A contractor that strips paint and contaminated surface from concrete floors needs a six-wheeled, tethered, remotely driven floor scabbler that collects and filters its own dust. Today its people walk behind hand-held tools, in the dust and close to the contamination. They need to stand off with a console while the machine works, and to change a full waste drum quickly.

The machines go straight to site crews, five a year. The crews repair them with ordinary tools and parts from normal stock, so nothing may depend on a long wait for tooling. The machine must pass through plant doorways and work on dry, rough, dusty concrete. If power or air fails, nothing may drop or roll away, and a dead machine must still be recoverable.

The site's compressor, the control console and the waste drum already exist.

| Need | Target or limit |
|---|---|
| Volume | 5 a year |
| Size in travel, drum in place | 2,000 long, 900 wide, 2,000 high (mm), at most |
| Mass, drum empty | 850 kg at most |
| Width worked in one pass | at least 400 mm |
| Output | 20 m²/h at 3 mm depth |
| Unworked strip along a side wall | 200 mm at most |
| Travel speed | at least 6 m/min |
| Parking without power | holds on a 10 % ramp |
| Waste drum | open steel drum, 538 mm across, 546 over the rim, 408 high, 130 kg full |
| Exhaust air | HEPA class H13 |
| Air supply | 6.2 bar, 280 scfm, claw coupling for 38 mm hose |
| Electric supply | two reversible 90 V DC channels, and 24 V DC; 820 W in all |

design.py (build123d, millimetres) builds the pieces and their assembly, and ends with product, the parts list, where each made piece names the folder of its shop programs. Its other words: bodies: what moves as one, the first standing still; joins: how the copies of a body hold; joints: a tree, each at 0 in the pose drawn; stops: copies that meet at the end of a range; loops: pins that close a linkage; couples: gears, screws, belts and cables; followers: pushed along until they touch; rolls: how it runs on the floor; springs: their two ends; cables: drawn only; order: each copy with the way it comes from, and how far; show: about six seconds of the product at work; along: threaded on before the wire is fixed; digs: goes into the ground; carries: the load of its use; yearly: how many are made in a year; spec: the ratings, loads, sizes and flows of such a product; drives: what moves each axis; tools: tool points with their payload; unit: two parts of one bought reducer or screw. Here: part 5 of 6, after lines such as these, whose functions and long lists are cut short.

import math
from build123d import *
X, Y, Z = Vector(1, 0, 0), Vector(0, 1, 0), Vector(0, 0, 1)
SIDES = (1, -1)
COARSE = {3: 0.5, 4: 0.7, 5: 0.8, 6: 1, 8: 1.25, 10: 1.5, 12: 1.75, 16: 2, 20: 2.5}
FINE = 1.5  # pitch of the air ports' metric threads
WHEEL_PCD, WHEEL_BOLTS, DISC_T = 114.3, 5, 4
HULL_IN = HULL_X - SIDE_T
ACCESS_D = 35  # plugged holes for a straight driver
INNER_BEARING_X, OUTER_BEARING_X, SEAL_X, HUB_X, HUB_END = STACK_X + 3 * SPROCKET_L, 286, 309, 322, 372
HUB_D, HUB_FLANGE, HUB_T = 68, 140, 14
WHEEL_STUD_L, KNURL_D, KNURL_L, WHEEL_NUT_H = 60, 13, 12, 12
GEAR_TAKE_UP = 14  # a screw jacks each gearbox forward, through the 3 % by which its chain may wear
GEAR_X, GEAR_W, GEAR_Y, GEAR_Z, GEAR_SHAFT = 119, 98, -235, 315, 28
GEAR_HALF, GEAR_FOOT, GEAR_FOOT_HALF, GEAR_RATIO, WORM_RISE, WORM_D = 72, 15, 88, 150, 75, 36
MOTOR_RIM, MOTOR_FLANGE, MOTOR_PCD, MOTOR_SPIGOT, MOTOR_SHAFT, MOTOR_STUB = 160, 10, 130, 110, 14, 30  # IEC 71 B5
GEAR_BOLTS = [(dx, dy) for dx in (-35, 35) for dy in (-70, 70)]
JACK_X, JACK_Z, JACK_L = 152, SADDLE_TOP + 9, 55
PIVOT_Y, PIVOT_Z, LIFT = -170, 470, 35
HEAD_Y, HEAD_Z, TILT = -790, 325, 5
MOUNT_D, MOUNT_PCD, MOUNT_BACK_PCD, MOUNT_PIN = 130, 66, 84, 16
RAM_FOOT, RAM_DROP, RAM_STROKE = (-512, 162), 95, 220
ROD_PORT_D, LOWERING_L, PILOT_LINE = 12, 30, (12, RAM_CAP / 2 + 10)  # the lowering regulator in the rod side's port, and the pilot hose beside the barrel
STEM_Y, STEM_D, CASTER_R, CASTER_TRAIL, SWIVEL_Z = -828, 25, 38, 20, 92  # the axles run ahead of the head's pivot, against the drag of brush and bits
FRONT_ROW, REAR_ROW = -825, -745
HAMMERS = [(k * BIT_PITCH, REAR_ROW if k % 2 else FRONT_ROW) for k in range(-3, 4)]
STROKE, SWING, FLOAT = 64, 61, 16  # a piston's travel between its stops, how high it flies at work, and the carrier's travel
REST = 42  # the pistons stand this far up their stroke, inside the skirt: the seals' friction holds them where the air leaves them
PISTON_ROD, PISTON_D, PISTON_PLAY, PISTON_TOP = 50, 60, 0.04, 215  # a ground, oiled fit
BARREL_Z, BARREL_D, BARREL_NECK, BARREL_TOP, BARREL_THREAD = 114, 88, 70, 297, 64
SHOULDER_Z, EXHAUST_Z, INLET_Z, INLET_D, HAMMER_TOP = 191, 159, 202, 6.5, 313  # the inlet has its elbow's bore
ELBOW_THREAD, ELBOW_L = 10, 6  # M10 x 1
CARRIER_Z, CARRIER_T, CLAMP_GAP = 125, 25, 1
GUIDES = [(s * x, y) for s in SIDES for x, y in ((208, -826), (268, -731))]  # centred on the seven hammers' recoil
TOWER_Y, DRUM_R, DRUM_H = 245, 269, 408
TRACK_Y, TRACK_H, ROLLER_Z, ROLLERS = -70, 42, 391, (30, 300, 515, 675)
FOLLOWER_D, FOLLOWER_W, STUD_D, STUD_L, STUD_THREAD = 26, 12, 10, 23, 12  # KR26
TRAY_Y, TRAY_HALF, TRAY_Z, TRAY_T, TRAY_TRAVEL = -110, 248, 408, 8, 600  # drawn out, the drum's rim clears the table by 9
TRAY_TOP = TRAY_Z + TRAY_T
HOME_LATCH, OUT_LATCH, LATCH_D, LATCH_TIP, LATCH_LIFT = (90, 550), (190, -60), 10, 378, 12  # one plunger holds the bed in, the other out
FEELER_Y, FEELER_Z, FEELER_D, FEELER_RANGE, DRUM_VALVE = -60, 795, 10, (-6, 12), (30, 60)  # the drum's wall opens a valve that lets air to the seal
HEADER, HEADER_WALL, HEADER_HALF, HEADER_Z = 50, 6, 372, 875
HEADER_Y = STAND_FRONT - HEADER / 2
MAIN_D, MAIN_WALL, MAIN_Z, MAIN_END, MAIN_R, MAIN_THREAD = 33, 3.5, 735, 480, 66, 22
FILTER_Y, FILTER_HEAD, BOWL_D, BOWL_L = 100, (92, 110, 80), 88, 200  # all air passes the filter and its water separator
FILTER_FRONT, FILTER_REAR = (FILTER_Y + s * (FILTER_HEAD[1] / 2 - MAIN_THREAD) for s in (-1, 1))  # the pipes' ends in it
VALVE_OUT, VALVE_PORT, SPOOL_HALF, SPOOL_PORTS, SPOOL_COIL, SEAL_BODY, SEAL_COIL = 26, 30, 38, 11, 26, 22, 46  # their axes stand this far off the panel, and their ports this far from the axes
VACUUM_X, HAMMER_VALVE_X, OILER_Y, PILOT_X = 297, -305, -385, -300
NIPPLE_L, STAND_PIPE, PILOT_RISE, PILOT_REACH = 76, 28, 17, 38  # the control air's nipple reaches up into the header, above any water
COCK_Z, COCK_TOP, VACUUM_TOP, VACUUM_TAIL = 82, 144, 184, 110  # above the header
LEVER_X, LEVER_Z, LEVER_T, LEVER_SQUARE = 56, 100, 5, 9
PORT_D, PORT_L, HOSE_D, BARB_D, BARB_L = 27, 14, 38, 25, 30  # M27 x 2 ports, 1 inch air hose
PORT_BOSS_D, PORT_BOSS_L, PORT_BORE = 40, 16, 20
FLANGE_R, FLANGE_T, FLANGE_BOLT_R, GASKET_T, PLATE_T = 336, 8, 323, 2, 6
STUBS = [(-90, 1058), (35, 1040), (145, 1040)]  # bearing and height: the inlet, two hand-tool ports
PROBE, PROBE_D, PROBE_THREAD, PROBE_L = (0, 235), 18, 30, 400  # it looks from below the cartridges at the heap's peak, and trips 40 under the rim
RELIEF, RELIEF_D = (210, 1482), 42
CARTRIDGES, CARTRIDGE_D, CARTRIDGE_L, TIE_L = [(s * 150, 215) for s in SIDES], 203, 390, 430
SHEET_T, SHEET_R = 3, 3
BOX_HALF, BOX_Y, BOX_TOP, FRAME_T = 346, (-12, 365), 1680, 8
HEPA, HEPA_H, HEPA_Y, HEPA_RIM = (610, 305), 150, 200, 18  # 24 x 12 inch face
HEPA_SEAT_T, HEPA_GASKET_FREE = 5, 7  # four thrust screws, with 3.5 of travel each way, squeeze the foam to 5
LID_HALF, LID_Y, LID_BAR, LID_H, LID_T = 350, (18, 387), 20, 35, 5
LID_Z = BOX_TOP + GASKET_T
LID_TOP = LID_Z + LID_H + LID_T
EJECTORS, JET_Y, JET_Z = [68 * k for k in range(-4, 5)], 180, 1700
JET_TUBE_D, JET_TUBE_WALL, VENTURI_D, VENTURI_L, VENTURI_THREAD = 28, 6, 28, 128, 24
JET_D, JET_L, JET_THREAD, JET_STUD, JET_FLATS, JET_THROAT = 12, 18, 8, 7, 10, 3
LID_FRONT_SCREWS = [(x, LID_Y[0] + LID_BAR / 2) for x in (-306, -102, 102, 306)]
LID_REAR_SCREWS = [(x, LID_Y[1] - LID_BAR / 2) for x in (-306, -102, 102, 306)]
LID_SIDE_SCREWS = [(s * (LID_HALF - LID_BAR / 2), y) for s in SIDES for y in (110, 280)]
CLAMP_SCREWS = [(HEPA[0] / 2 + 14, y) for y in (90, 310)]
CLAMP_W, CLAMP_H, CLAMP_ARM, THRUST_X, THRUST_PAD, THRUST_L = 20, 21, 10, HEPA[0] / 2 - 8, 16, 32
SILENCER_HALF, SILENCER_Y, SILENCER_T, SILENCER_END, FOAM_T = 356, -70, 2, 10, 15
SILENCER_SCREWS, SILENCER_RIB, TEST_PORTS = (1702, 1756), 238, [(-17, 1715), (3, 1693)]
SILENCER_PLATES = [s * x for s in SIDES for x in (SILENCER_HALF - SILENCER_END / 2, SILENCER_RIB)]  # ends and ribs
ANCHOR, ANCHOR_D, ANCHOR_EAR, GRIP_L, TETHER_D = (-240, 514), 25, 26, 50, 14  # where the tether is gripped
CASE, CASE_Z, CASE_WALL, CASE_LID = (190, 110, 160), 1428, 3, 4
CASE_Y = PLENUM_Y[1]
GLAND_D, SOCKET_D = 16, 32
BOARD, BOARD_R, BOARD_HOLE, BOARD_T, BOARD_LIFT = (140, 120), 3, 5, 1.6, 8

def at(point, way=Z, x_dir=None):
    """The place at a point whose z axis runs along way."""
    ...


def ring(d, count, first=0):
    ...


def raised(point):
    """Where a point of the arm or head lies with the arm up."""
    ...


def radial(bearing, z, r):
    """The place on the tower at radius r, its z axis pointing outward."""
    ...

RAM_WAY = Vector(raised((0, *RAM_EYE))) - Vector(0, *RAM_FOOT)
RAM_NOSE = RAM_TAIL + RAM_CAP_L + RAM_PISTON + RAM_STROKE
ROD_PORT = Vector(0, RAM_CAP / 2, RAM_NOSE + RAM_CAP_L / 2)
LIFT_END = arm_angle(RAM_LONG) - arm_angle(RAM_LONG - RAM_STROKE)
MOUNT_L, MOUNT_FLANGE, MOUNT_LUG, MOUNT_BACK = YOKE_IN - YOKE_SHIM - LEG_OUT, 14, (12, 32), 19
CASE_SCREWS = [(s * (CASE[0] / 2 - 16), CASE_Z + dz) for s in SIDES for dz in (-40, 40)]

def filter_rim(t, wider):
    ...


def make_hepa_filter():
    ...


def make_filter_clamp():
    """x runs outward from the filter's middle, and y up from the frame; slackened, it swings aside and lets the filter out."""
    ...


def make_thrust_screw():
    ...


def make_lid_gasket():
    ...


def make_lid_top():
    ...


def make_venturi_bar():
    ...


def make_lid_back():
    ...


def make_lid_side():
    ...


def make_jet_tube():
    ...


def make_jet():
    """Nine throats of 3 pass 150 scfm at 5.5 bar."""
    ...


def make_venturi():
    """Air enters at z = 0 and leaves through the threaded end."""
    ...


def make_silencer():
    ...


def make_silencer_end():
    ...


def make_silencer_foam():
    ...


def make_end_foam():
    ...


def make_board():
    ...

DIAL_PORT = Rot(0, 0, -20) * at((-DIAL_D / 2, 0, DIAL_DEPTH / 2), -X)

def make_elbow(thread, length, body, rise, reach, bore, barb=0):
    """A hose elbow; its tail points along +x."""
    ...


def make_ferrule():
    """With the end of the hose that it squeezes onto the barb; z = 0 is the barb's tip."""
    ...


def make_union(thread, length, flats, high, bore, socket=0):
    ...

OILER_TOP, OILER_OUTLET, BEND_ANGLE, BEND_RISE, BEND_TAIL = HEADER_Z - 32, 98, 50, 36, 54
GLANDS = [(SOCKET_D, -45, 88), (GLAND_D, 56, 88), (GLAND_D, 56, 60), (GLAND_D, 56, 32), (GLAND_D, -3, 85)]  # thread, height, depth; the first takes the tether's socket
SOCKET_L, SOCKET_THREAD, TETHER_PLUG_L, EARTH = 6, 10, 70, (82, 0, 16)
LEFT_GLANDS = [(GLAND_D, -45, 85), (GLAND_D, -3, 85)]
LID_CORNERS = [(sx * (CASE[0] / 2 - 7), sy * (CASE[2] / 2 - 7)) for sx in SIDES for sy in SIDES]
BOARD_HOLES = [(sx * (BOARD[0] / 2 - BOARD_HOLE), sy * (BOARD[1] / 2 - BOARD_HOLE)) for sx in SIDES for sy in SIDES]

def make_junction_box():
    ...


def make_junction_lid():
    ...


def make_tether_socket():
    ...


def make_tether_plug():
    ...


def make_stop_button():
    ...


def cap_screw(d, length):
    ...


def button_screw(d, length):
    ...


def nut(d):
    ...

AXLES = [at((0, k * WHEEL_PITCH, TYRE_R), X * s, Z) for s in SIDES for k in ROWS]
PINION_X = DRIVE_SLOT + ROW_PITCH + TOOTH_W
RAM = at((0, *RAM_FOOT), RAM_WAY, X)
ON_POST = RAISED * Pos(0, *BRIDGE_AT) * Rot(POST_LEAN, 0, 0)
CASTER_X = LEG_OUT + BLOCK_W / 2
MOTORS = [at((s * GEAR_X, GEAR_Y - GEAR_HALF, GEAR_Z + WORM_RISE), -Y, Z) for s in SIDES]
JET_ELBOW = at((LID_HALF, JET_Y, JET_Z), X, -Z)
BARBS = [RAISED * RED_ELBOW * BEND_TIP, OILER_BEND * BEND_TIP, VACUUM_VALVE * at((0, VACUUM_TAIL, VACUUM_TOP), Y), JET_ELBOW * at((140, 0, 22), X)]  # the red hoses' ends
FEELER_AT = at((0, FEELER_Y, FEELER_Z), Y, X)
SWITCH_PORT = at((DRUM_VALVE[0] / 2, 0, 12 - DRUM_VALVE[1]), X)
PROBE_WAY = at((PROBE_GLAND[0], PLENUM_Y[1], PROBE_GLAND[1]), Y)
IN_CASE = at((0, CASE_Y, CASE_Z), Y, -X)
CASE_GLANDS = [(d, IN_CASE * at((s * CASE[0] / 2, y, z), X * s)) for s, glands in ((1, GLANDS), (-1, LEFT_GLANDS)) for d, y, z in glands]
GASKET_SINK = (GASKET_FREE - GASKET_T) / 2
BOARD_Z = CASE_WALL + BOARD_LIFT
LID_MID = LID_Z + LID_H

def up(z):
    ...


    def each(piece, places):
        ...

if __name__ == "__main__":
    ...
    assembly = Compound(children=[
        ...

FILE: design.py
        Pos(0, HEPA_Y, BOX_TOP - HEPA_H) * make_hepa_filter(),  # HEPA filter-1
        Pos(0, HEPA_Y, BOX_TOP - HEPA_H - HEPA_GASKET_FREE) * filter_rim(HEPA_GASKET_FREE, 0),  # HEPA gasket-1
        *each(make_filter_clamp(), [at((0, y, BOX_TOP), Y * -s, X * s) for s in SIDES for x, y in CLAMP_SCREWS]),  # Filter clamp
        *each(make_thrust_screw(), [Pos(s * THRUST_X, y, BOX_TOP) for s in SIDES for x, y in CLAMP_SCREWS]),  # Thrust screw
        *each(nut(8), [Pos(s * THRUST_X, y, BOX_TOP + CLAMP_H) for s in SIDES for x, y in CLAMP_SCREWS]),  # Thrust nut
        *each(cap_screw(6, 30), [Pos(s * x, y, BOX_TOP + CLAMP_H) for s in SIDES for x, y in CLAMP_SCREWS]),  # Filter screw
        up(BOX_TOP - GASKET_SINK) * make_lid_gasket(),  # Lid gasket-1
        Pos(0, LID_Y[0], LID_Z) * make_venturi_bar(),  # Venturi bar-1
        Pos(0, LID_Y[1] - LID_BAR, LID_Z) * make_lid_back(),  # Lid back-1
        *each(make_lid_side(), [Pos(s * (LID_HALF - LID_BAR / 2), 0, LID_Z) for s in SIDES]),  # Lid side
        up(LID_MID) * make_lid_top(),  # Lid top-1
        *each(button_screw(6, 50), [Pos(x, y, LID_TOP) for x, y in LID_REAR_SCREWS + LID_SIDE_SCREWS]),  # Lid screw
        *each(cap_screw(6, 50), [Pos(x, y, LID_TOP + SILENCER_T) for x, y in LID_FRONT_SCREWS]),  # Silencer bolt
        Pos(0, JET_Y, JET_Z) * make_jet_tube(),  # Jet tube-1
        *each(make_jet(), [at((x, JET_Y - JET_TUBE_D / 2, JET_Z), -Y, X) for x in EJECTORS]),  # Jet
        *each(make_venturi(), [at((x, LID_Y[0] + VENTURI_L, JET_Z), -Y, X) for x in EJECTORS]),  # Venturi
        at((-LID_HALF, JET_Y, JET_Z), -X, Z) * make_union(20, 34, 30, 10, 0),  # Jet plug-1
        JET_ELBOW * make_elbow(20, 34, 34, 22, 140, 15, BARB_L),  # Jet elbow-1
        *each(make_ferrule(), BARBS),  # Hose ferrule
        make_silencer(),  # Silencer-1
        *each(make_silencer_end(), [Pos(x, 0) for x in SILENCER_PLATES]),  # Silencer end
        *each(button_screw(5, 12), [at((x, SILENCER_Y, z), -Y) for x in SILENCER_PLATES for z in SILENCER_SCREWS]),  # Silencer screw
        *each(button_screw(6, 10), [at((s * SILENCER_HALF, *port), X * s) for s in SIDES for port in TEST_PORTS]),  # Test port screw
        Pos(0, SILENCER_Y + SILENCER_T) * make_silencer_foam(),  # Silencer foam-1
        *each(make_end_foam(), [Pos(s * (SILENCER_PLATES[0] + SILENCER_RIB) / 2, SILENCER_Y + SILENCER_T) for s in SIDES]),  # End foam
        IN_CASE * make_junction_box(),  # Junction box-1
        *each(cap_screw(6, 10), [at((x, CASE_Y - SHEET_T, z), -Y) for x, z in CASE_SCREWS]),  # Box screw
        IN_CASE * up(BOARD_Z) * make_board(),  # Valve board-1
        *each(button_screw(3, 6), [IN_CASE * Pos(x, y, BOARD_Z + BOARD_T) for x, y in BOARD_HOLES]),  # Board screw
        IN_CASE * up(CASE[1]) * make_junction_lid(),  # Junction lid-1
        *each(button_screw(5, 16), [IN_CASE * Pos(x, y, CASE[1] + CASE_LID) for x, y in LID_CORNERS]),  # Box lid screw
        IN_CASE * up(CASE[1] + CASE_LID) * make_stop_button(),  # Stop button-1
        IN_CASE * at((0, 0, CASE[1]), -Z) * nut(22),  # Button nut-1
        IN_CASE * Pos(*EARTH) * cap_screw(5, 10),  # Earth screw-1
        CASE_GLANDS[0][1] * make_tether_socket(),  # Tether socket-1
        CASE_GLANDS[0][1] * at((0, 0, -CASE_WALL), -Z) * nut(SOCKET_D),  # Socket nut-1
        CASE_GLANDS[0][1] * up(SOCKET_L) * make_tether_plug(),  # Tether plug-1
        *each(make_union(GLAND_D, 8, 20, 18, 11), [*(p for d, p in CASE_GLANDS[1:]), PROBE_WAY]),  # Gland
        PROBE_WAY * at((0, 0, -SHEET_T), -Z) * nut(GLAND_D),  # Gland nut-1
    ])


# ---------------------------------------------------------------- product

BLACK, WHITE, STEEL, ALU = "#1b1b20 paint", "#f1f0ec paint", "zinc steel", "aluminium"
S235, DC01, C45, AL6061, SS304 = "mild steel S235", "steel DC01", "steel C45", "aluminium 6061-T6", "stainless steel 304"


def thread(male, d, start, end, pitch=None):
    return {"male": male, "d": d, "pitch": pitch or COARSE[d], "from": list(start), "to": list(end)}


def stud(d, length, pitch=None):
    return [thread(True, d, (0, 0, 0), (0, 0, -length), pitch)]


def port_thread(male, z):
    """An air port's M27 x 2, downward from its face at z."""
    return thread(male, PORT_D, (0, 0, z), (0, 0, z - (PORT_L if male else PORT_BOSS_L)), 2)


def made(material, finish, names, **more):
    return {name: {"folder": name.lower().replace(" ", "_"), "material": material, "finish": finish, **more} for name in names.split(", ")}


def bought(name, finish, material, grams, threads=(), **more):
    return {"bought": name, "finish": finish, "material": material, "grams": grams, **({"threads": list(threads)} if threads else {}), **more}


def copies(name, *numbers):
    """copies("Pin", 3): the first three; copies("Pin", 2, 5): those two."""
    return [f"{name}-{n}" for n in (range(1, numbers[0] + 1) if len(numbers) == 1 else numbers)]


def span(name, first, last):
    return [f"{name}-{n}" for n in range(first, last + 1)]


def firsts(names):
    return [f"{name}-1" for name in names.split(", ")]


WHEEL = "wheel assembly, 4.80-8 tyre on 8 x 3.75 rim, 5 on 114.3"
MOTOR = "DC brake motor IEC 71 B5, permanent magnet, 90 V 370 W 4.8 A 1750 rpm, spring-applied brake 2 N m 24 V 13 W with hand release"
GEARBOX = "worm gearbox, centres 75, 50:1, with 3:1 planetary input stage for IEC 71 B5 and a free-wheel lever on the output, 280 N m rated, 420 N m momentary"
CYLINDER = "air cylinder ISO 15552 bore 100 stroke 220, 10 bar, with spring-applied end lock 5 kN that frees at 1.5 bar, 2:1 pilot check valve with restrictor, rod eye and wide-range switch of three reeds in parallel"
ISOLATOR = "bonded rubber torsion mount 130 x 60, 43 N m a degree, with end stops"
CASTER = "swivel twin-wheel stem caster 76, 150 kg"
COCK = "ball valve M27x2 with lever, 16 bar"
SEAL_SOLENOID = "solenoid valve 3/2 normally open 24 V 3 W with inlet check valve and locking hand override"
PLUNGER_VALVE = "plunger valve 3/2 normally closed with spring return and 12 of overtravel"
FILTER = "HEPA filter H13 610 x 305 x 150 with foam gasket and two lifting straps"
PISTON_SEAL = "piston seal ISO 7425-1 60 x 52.5 x 3.2, PTFE slide ring on an NBR O-ring, 15 m/s"
BALL_BEARING = "ball bearing 6207-2RS C3, 35 x 72 x 17"
GAUGES = {"Cartridge dial": "0 to 50 mbar, plus at the side port", "HEPA dial": "0 to 10 mbar, plus at the stud", "Dial": "0 to 250 mbar, plus at the side port"}
CONNECTOR = "keyed circular plug and panel socket M32, 5 power contacts 25 A 250 V for 2.5 mm2 and 12 signal contacts 8 A, for the supply lead"
OUTPUT_END = PINION_X - GEAR_X - 1
HAMMER_REACH = HEADER_Y - HEADER / 2 - OILER_Y
ON_BOSS = [port_thread(True, PORT_BOSS_L)]

pieces = {
    **made(S235, WHITE, "Hull tub, Hull side, Motor saddle, Saddle rib, Front bulkhead, Rear bulkhead, Well side, Well end, Cylinder base, Cylinder rib, Arm plate, Pivot boss, Bridge, Rod lug, Lug web, Foot pad, Yoke bar, Left yoke plate, Right yoke plate, Manifold, Manifold plug, Manifold boss, Shroud, Rear shield, Front clamp"),
    **made(S235, BLACK, "Deck, Motor cover, Track, Bed stop, Latch strike, Bed plate, Bed runner, Drum pin, Post foot, Post, Brace, Table, Side rail, Wing, Prop pad, Air header, Header cap, Port boss, Air main, Inlet pipe, Pipe hanger, Hanger cap, Valve panel, Valve bracket, Inner seal ring, Outer seal ring, Chamber flange, Inlet stub, Inlet baffle, Port stub, Filter plate, Purge tube, Receiver pad, HEPA frame, Filter seat, Recoil weight"),
    **made(DC01, BLACK, "Chamber shell, Hopper, Plenum front, Plenum back, HEPA box, HEPA box end"),
    **made(DC01, "#33384a paint", "Silencer"),
    **made(S235, "#dcc34a paint", "Arm prop"),
    **made(AL6061, BLACK, "Lid top, Lid back, Lid side, Silencer end"),
    **made(AL6061, BLACK, "Venturi bar", threads=[thread(False, VENTURI_THREAD, (x, LID_BAR, JET_Z - LID_Z), (x, 0, JET_Z - LID_Z), FINE) for x in EJECTORS]),
    **made(AL6061, ALU, "Venturi", threads=[thread(True, VENTURI_THREAD, (0, 0, VENTURI_L), (0, 0, VENTURI_L - LID_BAR + 3), FINE)]),
    **made(AL6061, ALU, "Jet tube", threads=[thread(False, JET_THREAD, (x, -JET_TUBE_D / 2, 0), (x, JET_TUBE_WALL - JET_TUBE_D / 2, 0), 1) for x in EJECTORS]),
    **made("brass C360", "brass", "Jet", threads=[thread(True, JET_THREAD, (0, 0, -JET_STUD), (0, 0, -1.5), 1)]),
    **made(AL6061, ALU, "Left caster block, Right caster block"),
    **made(AL6061, "#8a8c98 paint", "Leg"),
    **made(S235, STEEL, "Bearing housing, Housing ring, Bearing spacer, Bed dog, End washer, Pin washer, Cheek, Cheek spacer, Upper rod, Lower rod, Sole plate, Carrier, Rear clamp, Buffer cup, Filter clamp"),
    **made(S235, "steel", "Sprocket hub"),
    **made(C45, STEEL, "Axle, Hub"),
    **made("hardened shaft steel", "steel", "Pivot shaft, Cylinder pin"),
    **made("phosphor bronze", "bronze", "Pivot bush"),
    **made("case-hardening steel 16MnCr5", "blackened steel", "Hammer barrel", threads=[thread(False, BARREL_THREAD, (0, 0, BARREL_TOP), (0, 0, PISTON_TOP + STROKE + 3), 2)]),
    **made(C45, "blackened steel", "Hammer cap", threads=[thread(True, BARREL_THREAD, (0, 0, PISTON_TOP + STROKE), (0, 0, BARREL_TOP - 4), 2)]),

    **made("alloy steel 42CrMo4", "steel", "Piston"),
    **made("spring steel", "blackened steel", "Recoil spring"),
    **made(SS304, "stainless steel", "Nozzle back, Nozzle front, Nozzle side, Nozzle top, Nozzle neck, Feed tube, Riser tube, Flange tube, Depth shim, Yoke shim, Pivot shim, Foot shim"),
    **made("acetal (POM)", "white plastic", "Cuff"),
    **made("rubber NBR", "black rubber", "Dust seal, Flange gasket, Lid gasket"),
    **made("rubber NR", "#4a322c rubber", "Nozzle lip"),
    **made("foam", "dark grey foam", "Silencer foam, End foam"),
    **made("brass C260", "brass", "Name plate"),
    **made("aluminium 5052-H32", ALU, "Dial tag"),
    **made("FR4", "green", "Valve board"),
    "Tyre": bought(WHEEL, "black rubber", "rubber NR", 4200),
    "Rim": bought(WHEEL, WHITE, "steel", 2400),
    "Wheel stud": bought("knurled press-in wheel stud M12x1.5x60, knurl 13", "blackened steel", "steel", 60, [thread(True, 12, (0, 0, WHEEL_STUD_L), (0, 0, HUB_T + DISC_T - 2), FINE)]),
    "Wheel nut": bought("flange nut DIN 6923 M12x1.5, class 10", "blackened steel", "steel", 20, [thread(False, 12, (0, 0, 0), (0, 0, WHEEL_NUT_H), FINE)]),
    "Dust cap": bought("pressed steel hub dust cap 62", "#85858f paint", "steel", 70),
    "Inboard cup": bought(BALL_BEARING, "steel", "steel", 170),
    "Inboard race": bought(BALL_BEARING, "steel", "steel", 120),
    "Outboard cup": bought(BALL_BEARING, "steel", "steel", 170),
    "Outboard race": bought(BALL_BEARING, "steel", "steel", 120),
    "Circlip": bought("circlip DIN 472 72 x 2.5", "blackened steel", "spring steel", 18, flexible=True),
    "Shaft seal": bought("shaft seal DIN 3760 45 x 72 x 8", "black rubber", "rubber NBR", 32),
    "Sprocket key": bought("parallel key DIN 6885 A 10 x 8 x 63", "steel", "steel", 38),
    "Hub key": bought("parallel key DIN 6885 A 10 x 8 x 40", "steel", "steel", 24),
    "Axle sprocket": bought("weld-on platewheel 10B-1, 19 teeth, bore 50", "blackened steel", "steel", 360),
    "Bull sprocket": bought("weld-on platewheel 10B-2, 28 teeth, bore 50", "blackened steel", "steel", 2450),
    "Pinion": bought("sprocket 10B-2, 14 teeth, bore 28 keyed", "blackened steel", "steel", 700),
    "Drive chain": bought("roller chain 10B-2, 54 links, 44.5 kN", "blackened steel", "steel", 1590),
    "Axle chain": bought("roller chain 10B-1, 74 links, 22.2 kN", "blackened steel", "steel", 1120),
    "Motor": bought(MOTOR, BLACK, "steel", 7200),
    "Armature": bought(MOTOR, "copper", "steel", 3300),
    "Motor brake": bought(MOTOR, BLACK, "steel", 1300),
    "Reducer": bought(GEARBOX, BLACK, "cast iron", 12000, [thread(False, 8, (x, -GEAR_HALF, WORM_RISE + z), (x, MOTOR_FLANGE - GEAR_HALF, WORM_RISE + z)) for x, z in ring(MOTOR_PCD, 4, 45)]
                      + [thread(False, 10, (x, y, -GEAR_HALF), (x, y, GEAR_FOOT - GEAR_HALF)) for x, y in GEAR_BOLTS]),
    "Worm": bought(GEARBOX, "steel", "steel", 700),
    "Output shaft": bought(GEARBOX, "steel", "steel", 2500, [thread(False, 12, (0, 0, OUTPUT_END), (0, 0, OUTPUT_END - 28))]),
    "Roller stud": bought("cam follower KR26", "steel", "steel", 25, [thread(True, STUD_D, (0, 0, STUD_THREAD - STUD_L), (0, 0, -STUD_L), 1)]),
    "Bed roller": bought("cam follower KR26", "steel", "steel", 35),
    "Bed handle": bought("weld-on bow handle 12 x 100", BLACK, "steel", 155),
    "Bed bumper": bought("polyurethane buffer 25 x 30 with stud M8, 90 Shore A", "black rubber", "TPU", 32, stud(8, 20)),
    "Access plug": bought(f"rubber blanking plug {ACCESS_D}", "black rubber", "rubber EPDM", 12),
    "Reducer washer": bought("hardened clamping washer DIN 6340 10.5 x 28 x 4", "blackened steel", "steel", 16),
    "Latch body": bought("spring index plunger M20x1.5, pin 10", STEEL, "steel", 70, stud(20, 26, FINE)),
    "Latch pin": bought("spring index plunger M20x1.5, pin 10", "black plastic", "steel", 55),
    "Drum": bought("open-head steel drum 87 litres", BLACK, "steel", 10000),
    "Lift cylinder": bought(CYLINDER, "#26262b paint", "aluminium", 5900, [thread(False, ROD_PORT_D, ROD_PORT, ROD_PORT - Y * 10, FINE)]),
    "Lowering regulator": bought("screw-in pressure regulator M12x1.5, set to 2 bar, with throttled reverse flow and a pilot port on its inlet", BLACK, "aluminium", 120, stud(ROD_PORT_D, 8, FINE)),
    "Lift rod": bought(CYLINDER, "chrome", "steel", 2600),
    "Isolator": bought(ISOLATOR, "#26262b paint", "steel", 2300, [thread(False, 10, (x, y, 0), (x, y, MOUNT_BACK - 1)) for x, y in ring(MOUNT_BACK_PCD, 4, 45)]),
    "Isolator core": bought(ISOLATOR, "blackened steel", "steel", 2600, [thread(False, 8, (x, y, MOUNT_L), (x, y, MOUNT_L - MOUNT_FLANGE - 4)) for x, y in ring(MOUNT_PCD, 5)]),
    "Isolator rubber": bought(ISOLATOR, "black rubber", "rubber NR", 100),
    "Yoke pin": bought("dowel pin with internal thread ISO 8735 16 x 40", WHITE, "steel", 58),
    "Sole pin": bought("spring pin ISO 8752 8 x 30", "blackened steel", "spring steel", 7),
    "Rod seal": bought("double-lip rod wiper ISO 6195 C 50 x 58 x 5, polyurethane, 4 m/s", "#2c4a74 plastic", "TPU", 4),
    "Piston seal": bought(PISTON_SEAL, "#6b5a3c plastic", "PTFE", 2, flexible=True),
    "Piston O-ring": bought(PISTON_SEAL, "black rubber", "rubber NBR", 1),
    "Cuff seal": bought("O-ring 99 x 3 NBR", "black rubber", "rubber NBR", 3),
    "Grommet": bought("rubber grommet 26 x 20 x 3", "black rubber", "rubber EPDM", 3),
    "Gauge union": bought("push-in union M5 for 4 mm tube", "black plastic", "brass", 4, stud(5, 4)),
    "Caster stem": bought(CASTER, STEEL, "steel", 650),
    "Caster fork": bought(CASTER, STEEL, "steel", 300),
    "Caster wheel": bought(CASTER, "black plastic", "PA6", 300),
    "Brush skirt": bought("nylon strip brush 90 high in an aluminium holder with lugs", "black plastic", "PA6", 900),
    "Manifold band": bought("band clamp 50", "stainless steel", "stainless steel 304", 30),
    "Hose sleeve": bought("screw-on rubber end for 75 suction hose, bore 70", "black rubber", "rubber EPDM", 95),
    "Cuff clamp": bought("band clamp 86", "stainless steel", "stainless steel 304", 40),
    "Hose ferrule": bought("crimp ferrule for 1 inch hose", STEEL, "steel", 70),
    "Hose clamp": bought("double band clamp with hose sleeve, 70", "stainless steel", "stainless steel 304", 160),
    "Guide screw": bought("shoulder screw ISO 7379 16 x 120, M12", STEEL, "steel", 235, stud(12, 18)),
    "Buffer": bought("polyurethane buffer ring 32 x 17 x 15, 90 Shore A", "#d9d9de plastic", "TPU", 10),
    "Bit": bought("nine-point tungsten carbide scabbler bit 57", "blackened steel", "steel", 620),
    "Bit pin": bought("spring pin ISO 8752 8 x 40", "blackened steel", "spring steel", 9),
    "Hammer elbow": bought("hose elbow M10x1 for 10 mm hose", "brass", "brass", 32, stud(ELBOW_THREAD, ELBOW_L, 1)),
    "Manifold elbow": bought("hose bend M27x2 for 1 inch hose", "brass", "brass", 450, stud(PORT_D, PORT_L, 2)),
    "Jet elbow": bought("long hose elbow M20x1.5 for 1 inch hose", "brass", "brass", 800, stud(20, 34, FINE)),
    "Jet plug": bought("hexagon plug M20x1.5", STEEL, "steel", 130, stud(20, 34, FINE)),
    "Hose bend": bought("hose bend M27x2 for 1 inch hose", "brass", "brass", 450, stud(PORT_D, PORT_L, 2)),
    "Pilot nipple": bought("long nipple M12x1.5 with stand pipe", "brass", "brass", 120, [*stud(12, 8, FINE), thread(False, 12, (0, 0, NIPPLE_L), (0, 0, NIPPLE_L - 10), FINE)]),
    "Pilot elbow": bought("swivel elbow M12x1.5 to M10x1", "brass", "brass", 170, [*stud(12, 8, FINE), thread(False, 10, (PILOT_REACH, 0, PILOT_RISE), (PILOT_REACH - 12, 0, PILOT_RISE), 1)]),
    "Pilot strainer": bought("angled swivel air strainer M10x1 for 8 mm tube, 10 bar", "white plastic", "PA6", 14, stud(10, 10, 1)),
    "Feed union": bought("compression union M12x1.5 for 16 mm tube", "stainless steel", "stainless steel 316", 60, stud(12, 8, FINE)),
    "Riser union": bought("compression union for 16 mm tube", "stainless steel", "stainless steel 316", 90),
    "Feed elbow": bought("compression elbow for 16 mm tube", "stainless steel", "stainless steel 316", 120),
    "Feed tee": bought("compression tee for 16 mm tube, with a blanking cap", "stainless steel", "stainless steel 316", 110),
    "Purge receiver": bought("air receiver 5 litres, 11 bar, with feet, two 3/4 inch outlets and an inlet", BLACK, "steel", 4700),
    "Drain cock": bought("drain cock M12x1.5 on a long nipple, 16 bar", "brass", "brass", 330, stud(12, 8, FINE)),
    "Tube clip": bought("tube clamp 16 with foot", "black plastic", "PP", 18),
    "Lead clip": bought("spring clip for 16 mm tube with three cable eyes", "black plastic", "PA6", 7),
    "Inlet valve": bought("ball valve M33x1.5 with claw coupling for 38 mm hose, 16 bar", "#2c5f8f paint", "brass", 1500, [thread(False, MAIN_D, (0, 0, -MAIN_THREAD), (0, 0, 0), FINE)]),
    "Air filter": bought("air filter and water separator M33x1.5, 40 micron, 350 scfm, 16 bar, with metal bowl and float drain", BLACK, "aluminium", 1900,
                         [thread(False, MAIN_D, (0, y - FILTER_Y, 0), (0, y - FILTER_Y + s * MAIN_THREAD, 0), FINE) for y, s in ((FILTER_FRONT, -1), (FILTER_REAR, 1))]),
    "Vacuum valve": bought("solenoid valve 2/2 24 V 10 W M27x2", "brass", "brass", 1500, [*ON_BOSS, port_thread(False, COCK_Z)]),
    "Vacuum cock": bought(COCK, "brass", "brass", 650, [port_thread(True, COCK_Z), port_thread(False, COCK_TOP), thread(True, 8, (LEVER_X + LEVER_T + 9, 0, LEVER_Z), (LEVER_X + LEVER_T, 0, LEVER_Z))]),
    "Vacuum elbow": bought("hose elbow M27x2 for 1 inch hose", "brass", "brass", 750, [port_thread(True, COCK_TOP)]),
    "Cock lever": bought(COCK, "#23306e plastic", "steel", 50),
    "Hammer valve": bought("solenoid valve 3/2 24 V 10 W M27x2, vents when off", "#3a3a42 paint", "aluminium", 1300, [*ON_BOSS, thread(False, PORT_D, (-32, 0, HAMMER_REACH), (-16, 0, HAMMER_REACH), 2)]),
    "Oiler": bought("air line oiler 2 litres M27x2, 12 bar", BLACK, "aluminium", 3200, [thread(True, PORT_D, (0, 0, 0), (0, 0, PORT_L), 2), thread(False, PORT_D, (0, -62, -OILER_OUTLET), (0, -46, -OILER_OUTLET), 2)]),
    "Seal regulator": bought("pressure regulator 0 to 2 bar", "brass", "brass", 450, stud(10, 15)),
    "Regulator knob": bought("push-on lobed knob 34, bore 8", "#7c8296 plastic", "PA6", 12),
    "Prop knob": bought("clamping knob 32 with stud M8x25", "black plastic", "PA6", 30, stud(8, 25)),
    "Lift valve": bought("solenoid valve 5/3 exhaust centre 24 V 2 x 3 W, 10 bar", ALU, "aluminium", 520, [*stud(10, 15), thread(False, 12, (-SPOOL_HALF, 0, VALVE_OUT), (10 - SPOOL_HALF, 0, VALVE_OUT), FINE)]),
    "Exhaust throttle": bought("exhaust throttle with sintered silencer M12x1.5", "brass", "brass", 55, stud(12, 8, FINE)),
    "Lift booster": bought("air pressure booster 2:1 with check valves, set to 8 bar", ALU, "aluminium", 850, stud(10, 15)),
    "Seal valve": bought(SEAL_SOLENOID, "#9a8f80 paint", "brass", 340, stud(10, 15)),
    "Seal valve coil": bought(SEAL_SOLENOID, "black plastic", "copper", 110),
    "Drum valve": bought(PLUNGER_VALVE, BLACK, "aluminium", 160, [thread(True, 10, (-DRUM_VALVE[0] / 2, 0, -DRUM_VALVE[1] / 2), (-DRUM_VALVE[0] / 2 - 15, 0, -DRUM_VALVE[1] / 2)),
                                                                  thread(False, 10, SWITCH_PORT.position, (SWITCH_PORT * up(-8)).position, 1)]),
    "Drum feeler": bought(PLUNGER_VALVE, "stainless steel", "stainless steel 304", 45),
    "Seal switch": bought("pressure switch M10x1, closes at 0.6 bar, 24 V 1 A", "brass", "brass", 70, stud(10, 7, 1)),
    "Valve splitter": bought("M12 actuator splitter box, eight ports, 24 V 4 A", "black plastic", "PA6", 180, stud(10, 15)),
    "Purge valve": bought("diaphragm pulse valve 24 V 10 W with compression coupling 20", "#2c4a74 paint", "aluminium", 520),
    "Drum seal": bought("inflatable seal 40 x 22, fabric-reinforced, folded wall, 20 of stroke, 532 mean diameter", "black rubber", "rubber EPDM", 900),
    "Port cap": bought("rubber pipe cap 100", "black rubber", "rubber EPDM", 130),
    "Level probe": bought("ultrasonic level sensor M18x1 on a stem of 400, 100 to 800 mm, 24 V 0.3 W", STEEL, "brass", 320, stud(PROBE_D, PROBE_THREAD, 1)),
    "Probe nut": bought("lock nut M18x1", STEEL, "brass", 10, [thread(False, PROBE_D, (0, 0, 0), (0, 0, 5), 1)]),
    "Relief valve": bought("vacuum relief valve M42x1.5, set to 150 mbar", "brass", "brass", 480, stud(RELIEF_D, 14, FINE)),
    "Relief nut": bought("lock nut M42x1.5", "brass", "brass", 50, [thread(False, RELIEF_D, (0, 0, 0), (0, 0, 8), FINE)]),
    "Cartridge": bought("pleated filter cartridge 203 x 390 with gasket and sealing washer", "#e6dcc0 plastic", "paper", 2050),
    "HEPA filter": bought(FILTER, "#e8e8e0 plastic", "paper", 5500),
    "HEPA gasket": bought(FILTER, "dark grey foam", "foam", 30),
    "Thrust screw": bought("thrust screw M8 with swivel pad 16, 32 long", "blackened steel", "steel", 16, [thread(True, 8, (0, 0, THRUST_L), (0, 0, 9))]),
    **{f"{dial} case": bought(f"differential pressure gauge 116, {reads}", BLACK, "aluminium", 450, [*stud(10, 14), thread(False, 10, DIAL_PORT.position, (DIAL_PORT * up(-8)).position, 1)])
       for dial, reads in GAUGES.items()},
    **{f"{dial} face": bought(f"differential pressure gauge 116, {reads}", "white plastic", "acrylic", 80) for dial, reads in GAUGES.items()},
    "Gauge plug": bought("hexagon plug M10x1", "brass", "brass", 14, stud(10, 7, 1)),
    "Junction box": bought("die-cast enclosure IP65 190 x 160 x 114", BLACK, "aluminium", 1150,
                           [thread(False, 5, (x, y, CASE[1]), (x, y, CASE[1] - 14)) for x, y in LID_CORNERS] + [thread(False, 3, (x, y, BOARD_Z), (x, y, BOARD_Z - 7)) for x, y in BOARD_HOLES]
                           + [thread(False, 6, (x, z - CASE_Z, 0), (x, z - CASE_Z, 9)) for x, z in CASE_SCREWS] + [thread(False, 5, EARTH, Vector(EARTH) - Z * 12)]
                           + [thread(False, d, (s * CASE[0] / 2, y, z), (s * (CASE[0] / 2 - CASE_WALL), y, z), FINE) for s, glands in ((1, GLANDS), (-1, LEFT_GLANDS)) for d, y, z in glands]),
    "Junction lid": bought("lid with gasket for die-cast enclosure 190 x 160", BLACK, "aluminium", 320),
    "Stop button": bought("emergency stop button 22, latching, NC 24 V 6 A", "#c0281e plastic", "PA6", 60, [thread(True, 22, (0, 0, 0), (0, 0, -44), 1)]),
    "Button nut": bought("lock nut M22x1", "black plastic", "PA6", 4, [thread(False, 22, (0, 0, 0), (0, 0, 6), 1)]),
    "Tether socket": bought(CONNECTOR, STEEL, "brass", 110, [*stud(SOCKET_D, 8, FINE), thread(True, SOCKET_D, (0, 0, SOCKET_L + SOCKET_THREAD), (0, 0, SOCKET_L), FINE)]),
    "Tether plug": bought(CONNECTOR, STEEL, "brass", 260, [thread(False, SOCKET_D, (0, 0, 0), (0, 0, SOCKET_THREAD), FINE)]),
    "Socket nut": bought("lock nut M32x1.5", STEEL, "brass", 14, [thread(False, SOCKET_D, (0, 0, 0), (0, 0, 5), FINE)]),
    "Tether grip": bought("strain relief gland M25x1.5 with steel mesh grip for 14 mm cable", "blackened steel", "steel", 110, stud(ANCHOR_D, PLATE_T + 9, FINE)),
    "Grip nut": bought("lock nut M25x1.5", STEEL, "steel", 14, [thread(False, ANCHOR_D, (0, 0, 0), (0, 0, 6), FINE)]),
    "Gland": bought("cable gland M16x1.5", "black plastic", "PA6", 8, stud(GLAND_D, 8, FINE)),
    "Gland nut": bought("lock nut M16x1.5", STEEL, "brass", 6, [thread(False, GLAND_D, (0, 0, 0), (0, 0, 5), FINE)]),
    **{name: {"bought": size} for name, size in {
        "Deck screw": "ISO7380 M6x12", "Base screw": "ISO7380 M8x16", "Deck edge screw": "ISO7380 M5x16", "Dog screw": "ISO4762 M10x30", "Housing screw": "ISO4762 M10x30",
        "End screw": "ISO4017 M12x25", "Reducer bolt": "ISO4762 M10x30", "Jack screw": f"ISO4017 M10x{JACK_L}", "Jack nut": "ISO4032 M10", "Motor screw": "ISO4762 M8x20", "Pin screw": "ISO4017 M8x16", "Yoke bolt": "ISO4017 M12x30",
        "Isolator screw": "ISO4762 M10x35", "Block screw": "ISO4762 M10x40", "Manifold screw": "ISO4762 M12x80", "Stay screw": "ISO4762 M10x65", "Rod screw": "ISO4762 M10x30",
        "Sole screw": "ISO4762 M10x35", "Shroud screw": "ISO7380 M6x12", "Brush screw": "ISO4762 M5x12", "Nozzle screw": "ISO7380 M6x16", "Front clamp screw": "ISO4762 M12x80",
        "Rear clamp screw": "ISO4762 M12x70", "Weight bolt": "ISO4017 M12x40", "Stand bolt": "ISO4762 M10x40", "Stand dowel": "ISO2338 12x40", "Panel nut": "ISO4032 M10", "Clip screw": "ISO4762 M6x12", "Hanger screw": "ISO4762 M8x45",
        "Cuff screw": "ISO4026 M5x10", "Cartridge rod": f"ROD M8x{TIE_L}", "Cartridge nut": "ISO4032 M8", "Wing nut": "DIN315 M8", "Receiver screw": "ISO4762 M8x16", "Filter screw": "ISO4762 M6x30", "Thrust nut": "ISO4032 M8",
        "Lid screw": "ISO7380 M6x50", "Silencer bolt": "ISO4762 M6x50", "Box screw": "ISO4762 M6x10", "Board screw": "ISO7380 M3x6",
        "Box lid screw": "ISO7380 M5x16", "Earth screw": "ISO4762 M5x10"}.items()},
    **{name: {"bought": size, "finish": STEEL} for name, size in {
        "Flange bolt": "ISO4017 M8x25", "Flange nut": "ISO4032 M8", "Lever nut": "ISO4032 M8", "Silencer screw": "ISO7380 M5x12", "Test port screw": "ISO7380 M6x10"}.items()},
    **{name: {"bought": size, "finish": "blackened steel"} for name, size in {
        "Yoke screw": "ISO10642 M8x35", "Depth screw": "ISO4026 M12x30", "Roller washer": "ISO7089 M10", "Roller nut": "ISO4032 M10x1"}.items()},
}

WHEELS = [f"{side} {row} wheel" for side in ("left", "right") for row in ("front", "middle", "rear")]
# each axle's platewheels, from inboard out
ON_AXLE = [stack for n in (1, 2) for stack in ([f"Axle sprocket-{n}"], [*copies("Axle sprocket", n + 4, n + 2), f"Bull sprocket-{n}"], [f"Axle sprocket-{n + 6}"])]
HEAD_UP, HEAD_BACK = (Vector(raised(way)) - Vector(raised((0, 0, 0))) for way in ((0, 0, 1), (0, 1, 0)))
HANDS = list(zip((1, 2), ("left", "right"), SIDES))
LATCHES = {"latch": HOME_LATCH, "out latch": OUT_LATCH}

bodies = {
    "frame": ["Hull tub-1"],
    **{wheel: [f"{name}-{n}" for name in "Axle, Inboard race, Outboard race, Bearing spacer, Sprocket key, Hub key, End washer, End screw, Sprocket hub, Hub, Dust cap, Rim, Tyre".split(", ")]
       + [f"End washer-{8 + n}", f"End screw-{8 + n}", *ON_AXLE[n - 1], *span("Wheel stud", 5 * n - 4, 5 * n), *span("Wheel nut", 5 * n - 4, 5 * n)] for n, wheel in enumerate(WHEELS, 1)},
    **{f"{hand} output": [f"Output shaft-{n}", f"Pinion-{n}", f"End washer-{6 + n}", f"End screw-{6 + n}"] for n, hand, s in HANDS},
    **{f"{hand} rotor": [f"Armature-{n}", f"Worm-{n}"] for n, hand, s in HANDS},
    "arm": [*firsts("Bridge, Lug web, Yoke bar, Left yoke plate, Right yoke plate"), *(c for name in ("Arm plate", "Pivot boss", "Pivot bush", "Rod lug", "Foot pad", "Isolator core", "Yoke shim", "Yoke pin") for c in copies(name, 2)),
            *copies("Yoke bolt", 8), *copies("Yoke screw", 10), "Cylinder pin-2", *copies("Pin washer", 5, 6), *copies("Pin screw", 5, 6)],
    "cylinder": firsts("Lift cylinder, Lowering regulator"),
    "rod": ["Lift rod-1"],
    "head": [*firsts("Left caster block, Right caster block, Upper rod, Lower rod, Manifold, Manifold boss, Manifold band, Manifold elbow, Hose ferrule, Sole plate, Dust seal, Shroud, Rear shield, Brush skirt, Nozzle back, Nozzle front, Nozzle lip, Nozzle top, Nozzle neck, Hose clamp"),
             *(c for name, count in {"Isolator": 2, "Isolator rubber": 2, "Isolator screw": 8, "Leg": 2, "Block screw": 4, "Depth screw": 2, "Caster stem": 2, "Depth shim": 4, "Cheek": 2, "Cheek spacer": 4, "Manifold screw": 2, "Stay screw": 2, "Rod screw": 4,
                                     "Manifold plug": 2, "Hammer elbow": 7, "Sole screw": 4, "Sole pin": 4, "Shroud screw": 5, "Brush screw": 6, "Nozzle side": 2, "Nozzle screw": 2, "Recoil spring": 4, "Guide screw": 4, "Buffer cup": 4, "Buffer": 4}.items()
               for c in copies(name, count))],
    "carrier": [*firsts("Carrier, Front clamp, Rear clamp, Recoil weight"), *copies("Front clamp screw", 2), *copies("Rear clamp screw", 3), *copies("Hammer barrel", 7), *copies("Hammer cap", 7),
                *copies("Weight bolt", 7), *copies("Rod seal", 7), *span("Hammer elbow", 8, 14)],
    **{f"piston {n}": [f"{name}-{n}" for name in ("Piston", "Piston seal", "Piston O-ring", "Bit", "Bit pin")] for n in range(1, 8)},
    **{f"{hand} swivel": [f"Caster fork-{n}"] for n, hand, s in HANDS},
    **{f"{hand} caster": [f"Caster wheel-{n}"] for n, hand, s in HANDS},
    "bed": [*firsts("Bed plate, Bed handle, Bed dog, Drum"), *(c for name in ("Bed runner", "Dog screw", "Latch body") for c in copies(name, 2)), *copies("Drum pin", 4)],
    **{latch: [f"Latch pin-{n}"] for n, latch in enumerate(LATCHES, 1)},
    **{f"roller {n}": [f"Bed roller-{n}"] for n in range(1, 9)},
    "feeler": ["Drum feeler-1"],
}


def joint(name, kind, on, moves, point, axis=X, **more):
    return {"name": name, "type": kind, "on": on, "moves": moves, "at": list(point), "axis": list(axis), **more}


joints = [
    *(joint(wheel, "hinge", "frame", wheel, (place * up(OUTER_BEARING_X)).position) for wheel, place in zip(WHEELS, AXLES)),
    *(joint(f"{hand} output", "hinge", "frame", f"{hand} output", (s * GEAR_X, GEAR_Y, GEAR_Z)) for n, hand, s in HANDS),
    *(joint(f"{hand} rotor", "hinge", "frame", f"{hand} rotor", MOTORS[n - 1].position, Y) for n, hand, s in HANDS),
    joint("lift", "hinge", "frame", "arm", (0, PIVOT_Y, PIVOT_Z), range=[0, LIFT_END]),
    joint("cylinder swing", "hinge", "frame", "cylinder", (0, *RAM_FOOT)),
    joint("cylinder stroke", "slide", "cylinder", "rod", (RAM * up(RAM_NOSE)).position, RAM_WAY.normalized(), range=[-RAM_STROKE, 0]),
    joint("head tilt", "hinge", "arm", "head", raised((0, HEAD_Y, HEAD_Z)), range=[-TILT, TILT], holds_by=firsts("Isolator rubber, Isolator core")),
    joint("float", "slide", "head", "carrier", raised((0, GUIDES[0][1], CARRIER_Z)), HEAD_UP, range=[0, FLOAT]),
    *(joint(f"hammer {n}", "slide", "carrier", f"piston {n}", raised((x, y, SHOULDER_Z + REST)), HEAD_UP, range=[-REST, STROKE - REST]) for n, (x, y) in enumerate(HAMMERS, 1)),
    *(joint(f"{hand} swivel", "hinge", "head", f"{hand} swivel", raised((s * CASTER_X, STEM_Y, SWIVEL_Z)), HEAD_UP) for n, hand, s in HANDS),
    *(joint(f"{hand} caster", "hinge", f"{hand} swivel", f"{hand} caster", raised((s * CASTER_X, STEM_Y + CASTER_TRAIL, CASTER_R))) for n, hand, s in HANDS),
    joint("bed", "slide", "frame", "bed", (0, TOWER_Y, ROLLER_Z), Y, range=[0, TRAY_TRAVEL], after=dict.fromkeys(LATCHES, LATCH_LIFT)),
    *(joint(latch, "slide", "bed", latch, (x, y, TRAY_TOP), Z, range=[0, LATCH_LIFT]) for latch, (x, y) in LATCHES.items()),
    joint("feeler", "slide", "frame", "feeler", FEELER_AT.position, Y, range=list(FEELER_RANGE)),
    *(joint(f"roller {4 * n - 4 + k}", "hinge", "frame", f"roller {4 * n - 4 + k}", (s * (HULL_IN - 7), y, ROLLER_Z)) for n, hand, s in HANDS for k, y in enumerate(ROLLERS, 1)),
]


def joined(kind, first, others):
    return [[first, other, kind] for other in others]


# Welds are MIG fillets in the hull, arm and stand, and continuous TIG seams in the tower, the air header, the manifold and the nozzle.
# Anaerobic compound locks the screws of axles, pins, arm and head, and seals the air threads, the hammer caps and the threads through the tower's walls.
joins = [
    *joined("weld", "Hull tub-1", [*copies("Hull side", 2), *firsts("Front bulkhead, Rear bulkhead"), *copies("Saddle rib", 2), *copies("Well side", 2)]),
    *joined("weld", "Motor saddle-1", copies("Saddle rib", 2)),
    *(j for wall in firsts("Front bulkhead, Rear bulkhead") for j in joined("weld", wall, ["Motor saddle-1", *copies("Saddle rib", 2), *copies("Hull side", 2)])),
    *joined("weld", "Well end-1", copies("Well side", 2)),
    *joined("weld", "Cylinder base-1", copies("Cylinder rib", 2)),
    *(j for n, wheels in enumerate(ON_AXLE, 1) for j in joined("weld", f"Sprocket hub-{n}", wheels)),
    *(j for n in range(1, 7) for j in joined("press", f"Hub-{n}", [*span("Wheel stud", 5 * n - 4, 5 * n), f"Dust cap-{n}"])),
    *joined("weld", "Deck-1", copies("Track", 2) + copies("Bed stop", 2) + copies("Latch strike", 2)),
    *joined("weld", "Bed plate-1", ["Bed handle-1", *copies("Bed runner", 2), *copies("Drum pin", 4)]),
    ["Drum-1", "Bed plate-1", "rests"],
    *([f"Access plug-{n}", f"Well side-{n}" if n < 3 else "Hull tub-1", "press"] for n in range(1, 11)),
    *([f"Shaft seal-{n}", f"Bearing housing-{n}", "press"] for n in range(1, 7)),
    *([f"Circlip-{n}", f"Bearing housing-{n}", "snap"] for n in range(1, 7)),
    *(j for n, hand, s in HANDS for j in joined("weld", f"Arm plate-{n}", [f"Pivot boss-{n}", "Bridge-1", f"Foot pad-{n}"])),
    *joined("weld", "Bridge-1", ["Lug web-1", *copies("Rod lug", 2)]),
    *joined("weld", "Lug web-1", copies("Rod lug", 2)),
    *([f"Pivot bush-{n}", f"Pivot boss-{n}", "press"] for n in (1, 2)),
    *joined("weld", "Yoke bar-1", firsts("Left yoke plate, Right yoke plate")),
    *([f"Yoke pin-{n}", f"{hand.title()} yoke plate-1", "press"] for n, hand, s in HANDS),
    *([f"Sole pin-{n}", other, "press"] for n in range(1, 5) for other in (f"Leg-{(n + 1) // 2}", "Sole plate-1")),
    *joined("weld", "Manifold-1", [*copies("Manifold plug", 2), "Manifold boss-1"]),
    ["Manifold band-1", "Manifold-1", "clamp"],
    *([f"Hose ferrule-{n}", fitting, "crimp"] for n, fitting in enumerate(firsts("Manifold elbow, Hose bend, Vacuum elbow, Jet elbow"), 1)),
    *(j for n in (1, 2) for j in joined("weld", f"Nozzle side-{n}", firsts("Nozzle back, Nozzle front"))),
    *joined("weld", "Nozzle top-1", firsts("Nozzle back, Nozzle front, Nozzle neck")),
    ["Nozzle lip-1", "Nozzle front-1", "glue"],
    ["Hose clamp-1", "Nozzle neck-1", "clamp"],
    ["Dust seal-1", "Sole plate-1", "glue"],
    *([f"Hammer barrel-{n}", "Front clamp-1" if y == FRONT_ROW else "Rear clamp-1", "clamp"] for n, (x, y) in enumerate(HAMMERS, 1)),
    *([f"Bit pin-{n}", f"Piston-{n}", "press"] for n in range(1, 8)),
    *([f"Post-{n}", other, "weld"] for n in (1, 2) for other in (f"Post foot-{n}", f"Brace-{n}", "Table-1")),
    *joined("weld", "Table-1", [*copies("Side rail", 2), *copies("Wing", 2), *copies("Brace", 2), *copies("Pipe hanger", 2), *firsts("Air header, Chamber shell, Hopper, Inner seal ring, Outer seal ring, Valve bracket")]),
    *joined("clamp", "Inlet pipe-1", copies("Hanger cap", 2)),
    *([f"Stand dowel-{n}", f"Post foot-{(n + 1) // 2}", "press"] for n in range(1, 5)),
    *joined("weld", "Air header-1", [*copies("Header cap", 2), *copies("Port boss", 2), "Air main-1"]),
    *joined("weld", "Air main-1", firsts("Post, Brace")),
    *joined("weld", "Valve panel-1", ["Post-2", "Table-1"]),
    *joined("weld", "Chamber shell-1", ["Chamber flange-1", "Hopper-1", "Inlet stub-1", "Inlet baffle-1", *copies("Port stub", 2)]),
    ["Drum seal-1", "Table-1", "glue"],
    ["Prop pad-1", "Wing-1", "weld"],
    ["Hose sleeve-1", "Cuff-1", "press"],
    ["Cuff clamp-1", "Hose sleeve-1", "clamp"],
    *([f"Port cap-{n}", f"Port stub-{n}", "press"] for n in (1, 2)),
    *joined("weld", "Plenum front-1", firsts("Filter plate, Plenum back, HEPA box")),
    *joined("weld", "Plenum back-1", [*firsts("Filter plate, HEPA box"), *copies("Purge tube", 2)]),
    *joined("weld", "HEPA box-1", [*copies("HEPA box end", 2), "Filter seat-1", "HEPA frame-1", *copies("Receiver pad", 2)]),
    *joined("weld", "HEPA frame-1", copies("HEPA box end", 2)),
    *joined("glue", "Lid top-1", [*firsts("Venturi bar, Lid back"), *copies("Lid side", 2)]),  # bonded airtight, so that the lid lifts as one
    *([f"Purge valve-{n}", f"Purge tube-{n}", "crimp"] for n in (1, 2)),  # compression fittings, whose nuts undo
    *(j for tube, ends in (("Feed", "Feed union, Riser union"), ("Riser", "Riser union, Feed elbow"), ("Flange", "Feed elbow, Feed tee"))
      for j in joined("crimp", f"{tube} tube-1", firsts(ends))),  # compression fittings, whose nuts undo
    ["Lead clip-1", "Feed tube-1", "snap"],
    ["Grommet-1", "Valve panel-1", "snap"],
    ["Regulator knob-1", "Seal regulator-1", "press"],
    *joined("glue", "Plenum front-1", ["Name plate-1", *copies("Dial tag", 3)]),
    *joined("glue", "Silencer-1", ["Silencer foam-1", *copies("End foam", 2)]),
]


def put(names, way=None, travel=60):
    return {"put": [names] if isinstance(names, str) else names, **({"from": list(way), "travel": travel} if way else {})}


def lead(names, *moves):
    return {"put": [names] if isinstance(names, str) else names, "path": [list(m) for m in moves]}


def group(name, *steps):
    return {"group": name, "steps": list(steps)}


def both_sides(name, count, travel, first=1, way=1):
    """The left half of these copies from the left, then the right half from the right."""
    return [put(span(name, first + (n - 1) * count, first + n * count - 1), X * (s * way), travel) for n, hand, s in HANDS]


def axle_steps(n, s):
    """Each axle is built into its housing on the bench, with its bearings pressed on by their inner rings."""
    numbers, out = range(3 * n - 2, 3 * n + 1), X * s
    mine, inside = lambda name: [f"{name}-{k}" for k in numbers], lambda names, by: lead(names, out * -by, Z * 320)
    return [
        *(step for k in numbers for step in (
            group(f"axle {k}", put(f"Axle-{k}"), put([f"Outboard cup-{k}", f"Outboard race-{k}"], -out, 170), put(f"Bearing housing-{k}", -out, 180), put(f"Circlip-{k}", out, 90), put(f"Shaft seal-{k}", out, 80),
                  put(f"Bearing spacer-{k}", -out, 150), put([f"Inboard cup-{k}", f"Inboard race-{k}"], -out, 110), put([f"Sprocket key-{k}", f"Hub key-{k}"], Z)),
            put(f"@axle {k}", out, 160))),
        inside(mine("Housing ring"), 100), put(span("Housing screw", 12 * n - 11, 12 * n), out),
        *(step for k in numbers for step in (group(f"stack {k}", put(f"Sprocket hub-{k}"), *(put(name, out, 100) for name in ON_AXLE[k - 1])), inside(f"@stack {k}", 82))),
        inside(mine("End washer"), 4), inside(mine("End screw"), 28),
        *(step for k in numbers for step in (group(f"hub {k}", put(f"Hub-{k}"), put(span("Wheel stud", 5 * k - 4, 5 * k), -out, 80)), put(f"@hub {k}", out))),
        *(put([f"{name}-{8 + k}" for k in numbers], out) for name in ("End washer", "End screw")), put(mine("Dust cap"), out),
    ]


def leg_steps(n, hand, s):
    out = X * s
    return group(f"{hand} leg", put(f"Leg-{n}"), put([f"Isolator-{n}", f"Isolator core-{n}", f"Isolator rubber-{n}"], out), put(span("Isolator screw", 4 * n - 3, 4 * n), -out),
                 put(f"{hand.title()} caster block-1", out), put(span("Block screw", 2 * n - 1, 2 * n), -out),
                 group(f"{hand} caster", put([f"Caster stem-{n}", f"Caster fork-{n}", f"Caster wheel-{n}"]), *(put(f"Depth shim-{k}", HEAD_UP, 100) for k in (2 * n, 2 * n - 1))),
                 put(f"@{hand} caster", -HEAD_UP, 110), put(f"Depth screw-{n}", -HEAD_BACK))


FRONT_HAMMERS, REAR_HAMMERS = (2, 4, 6), (1, 3, 5, 7)
order = [
    group("saddle", put("Motor saddle-1"), put(copies("Saddle rib", 2), -Z, 120), put("Front bulkhead-1", -Y), put("Rear bulkhead-1", Y)),
    put("Hull tub-1"), put("@saddle", Z, 300), *both_sides("Hull side", 1, 60), put(copies("Well side", 2), Z, 300), put("Well end-1", Z, 300),
    *(step for n in (1, 2) for step in (group(f"jack {n}", put(f"Jack screw-{n}"), put(f"Jack nut-{n}", -Y)), put(f"@jack {n}", Y))),
    *(step for n, hand, s in HANDS for step in axle_steps(n, s)), *(lead(f"Access plug-{n}", X * (-s * 15), Z * 300) for n, hand, s in HANDS),
    group("cylinder", put("Cylinder base-1"), put(copies("Cylinder rib", 2), Z), put(firsts("Lift cylinder, Lift rod"), Z), put("Lowering regulator-1", (RAM * at(ROD_PORT, Y)).z_axis.direction, 20), put("Cylinder pin-1", X, 70),
          *(step for name in ("Pin washer", "Pin screw") for step in both_sides(name, 1, 30, 3))),
    put("@cylinder", Z, 300), put(copies("Base screw", 4), -Z, 30),
    *(step for n, hand, s in HANDS for step in (
        group(f"{hand} gearbox", put([f"Reducer-{n}", f"Worm-{n}", f"Output shaft-{n}"]), put(f"Pinion-{n}", X * s), put(f"End washer-{6 + n}", X * s), put(f"End screw-{6 + n}", X * s),
              put([f"Motor-{n}", f"Armature-{n}", f"Motor brake-{n}"], -Y), put(span("Motor screw", 4 * n - 3, 4 * n), -Y, 300)),
        put(f"@{hand} gearbox", Z, 300))),
    lead(copies("Reducer washer", 8), Z * -40, Y * -GEAR_TAKE_UP / 2, Z * -110), put(copies("Reducer bolt", 8), -Z, 160), put(span("Access plug", 3, 10), -Z, 20),
    {"put": copies("Drive chain", 2) + copies("Axle chain", 4), "in_place": "opened"},
    group("stand", put("Table-1"), put("Hopper-1", Z), put("Chamber shell-1", Z, 100), lead("Inlet baffle-1", Y * 20, Z * 400), put("Chamber flange-1", Z),
          *(put(name, radial(*stub, 0).z_axis.direction, 120) for name, stub in zip(["Inlet stub-1", *copies("Port stub", 2)], STUBS)),
          put(copies("Wing", 2), -Y, 300), *both_sides("Side rail", 1, 60), put("Prop pad-1", X), put(copies("Post", 2), -Z), put(copies("Post foot", 2), -Z, 100), put(copies("Brace", 2), Y - Z, 200),
          put("Air header-1", -Y), *both_sides("Header cap", 1, 60), put("Port boss-1", Z), put("Port boss-2", -Y), put("Air main-1", X), put(copies("Pipe hanger", 2), X), put("Valve panel-1", -X),
          put(firsts("Inner seal ring, Outer seal ring, Valve bracket"), -Z, 640), put("Drum seal-1", -Z, 640),
          put("Seal regulator-1", -X), put("Regulator knob-1", Z, 20), put("Lift valve-1", -X), put("Exhaust throttle-1", -Z), put(firsts("Seal valve, Seal valve coil"), -X),
          put(firsts("Valve splitter, Grommet"), -X), lead(copies("Panel nut", 4), X * 60, Z * -550),
          lead("Lift booster-1", X * 20, Z * -400), put("Panel nut-8", -X),
          group("drum valve", put(firsts("Drum valve, Drum feeler")), put("Seal switch-1", X)), lead("@drum valve", X * 20, Z * -550), lead("Panel nut-9", X * -20, Z * -550)),
    put("@stand", Z, 700), put(copies("Foot shim", 2), -Z, 100), *both_sides("Stand bolt", 3, 60), *both_sides("Stand dowel", 2, 60),

    *(put([f"Rim-{k}", f"Tyre-{k}"], X * s, 150) for n, hand, s in HANDS for k in range(3 * n - 2, 3 * n + 1)), *both_sides("Wheel nut", 15, 80),
    group("arm", put("Bridge-1"), put(copies("Rod lug", 2), -ON_POST.z_axis.direction), put("Lug web-1", -Y), *both_sides("Arm plate", 1, 60), *both_sides("Pivot boss", 1, 60), put(copies("Foot pad", 2), -HEAD_UP), *both_sides("Pivot bush", 1, 60)),
    put("@arm", (0, -0.8, 0.6), 600), put(copies("Pivot shim", 2), Z, 70), put("Pivot shaft-1", X, 700), put("Cylinder pin-2", X, 70),
    *(step for name in ("Pin washer", "Pin screw") for first in (1, 5) for step in both_sides(name, 1, 30, first)),
    group("yoke", put("Yoke bar-1"), put(firsts("Left yoke plate, Right yoke plate"), -HEAD_UP)),
    put("@yoke", -HEAD_UP), put(copies("Yoke bolt", 8), HEAD_UP, 40),
    group("head",
          put("Sole plate-1"), put("Dust seal-1", HEAD_UP), put("Brush skirt-1", -HEAD_UP), put(copies("Brush screw", 6), -HEAD_UP, 110), put(copies("Buffer", 4), HEAD_UP),
          group("hammers", put("Carrier-1"),
                put(copies("Hammer barrel", *FRONT_HAMMERS), -HEAD_BACK), put("Front clamp-1", -HEAD_BACK), put(copies("Front clamp screw", 2), -HEAD_BACK, 100),
                put(copies("Hammer elbow", *(7 + n for n in FRONT_HAMMERS)), HEAD_BACK),
                put(copies("Hammer barrel", *REAR_HAMMERS), HEAD_BACK), put("Rear clamp-1", HEAD_BACK), put(copies("Rear clamp screw", 3), HEAD_BACK, 100),
                put(copies("Hammer elbow", *(7 + n for n in REAR_HAMMERS)), HEAD_BACK),
                {"put": copies("Rod seal", 7), "in_place": "opened"},  # each ring is folded into its groove
                *(step for n in range(1, 8) for step in (  # the seal is stretched over the piston's head and sized in a sleeve
                    group(f"piston {n}", put(f"Piston-{n}"), {"put": [f"Piston O-ring-{n}", f"Piston seal-{n}"], "in_place": "opened"}), put(f"@piston {n}", HEAD_UP, 300))),
                put(copies("Hammer cap", 7), HEAD_UP)),
          put("@hammers", HEAD_UP, 120),
          *(step for n in range(1, 5) for step in (group(f"guide {n}", put(f"Guide screw-{n}"), put(f"Buffer cup-{n}", -HEAD_UP, 150), put(f"Recoil spring-{n}", -HEAD_UP, 150)), put(f"@guide {n}", HEAD_UP, 220))),
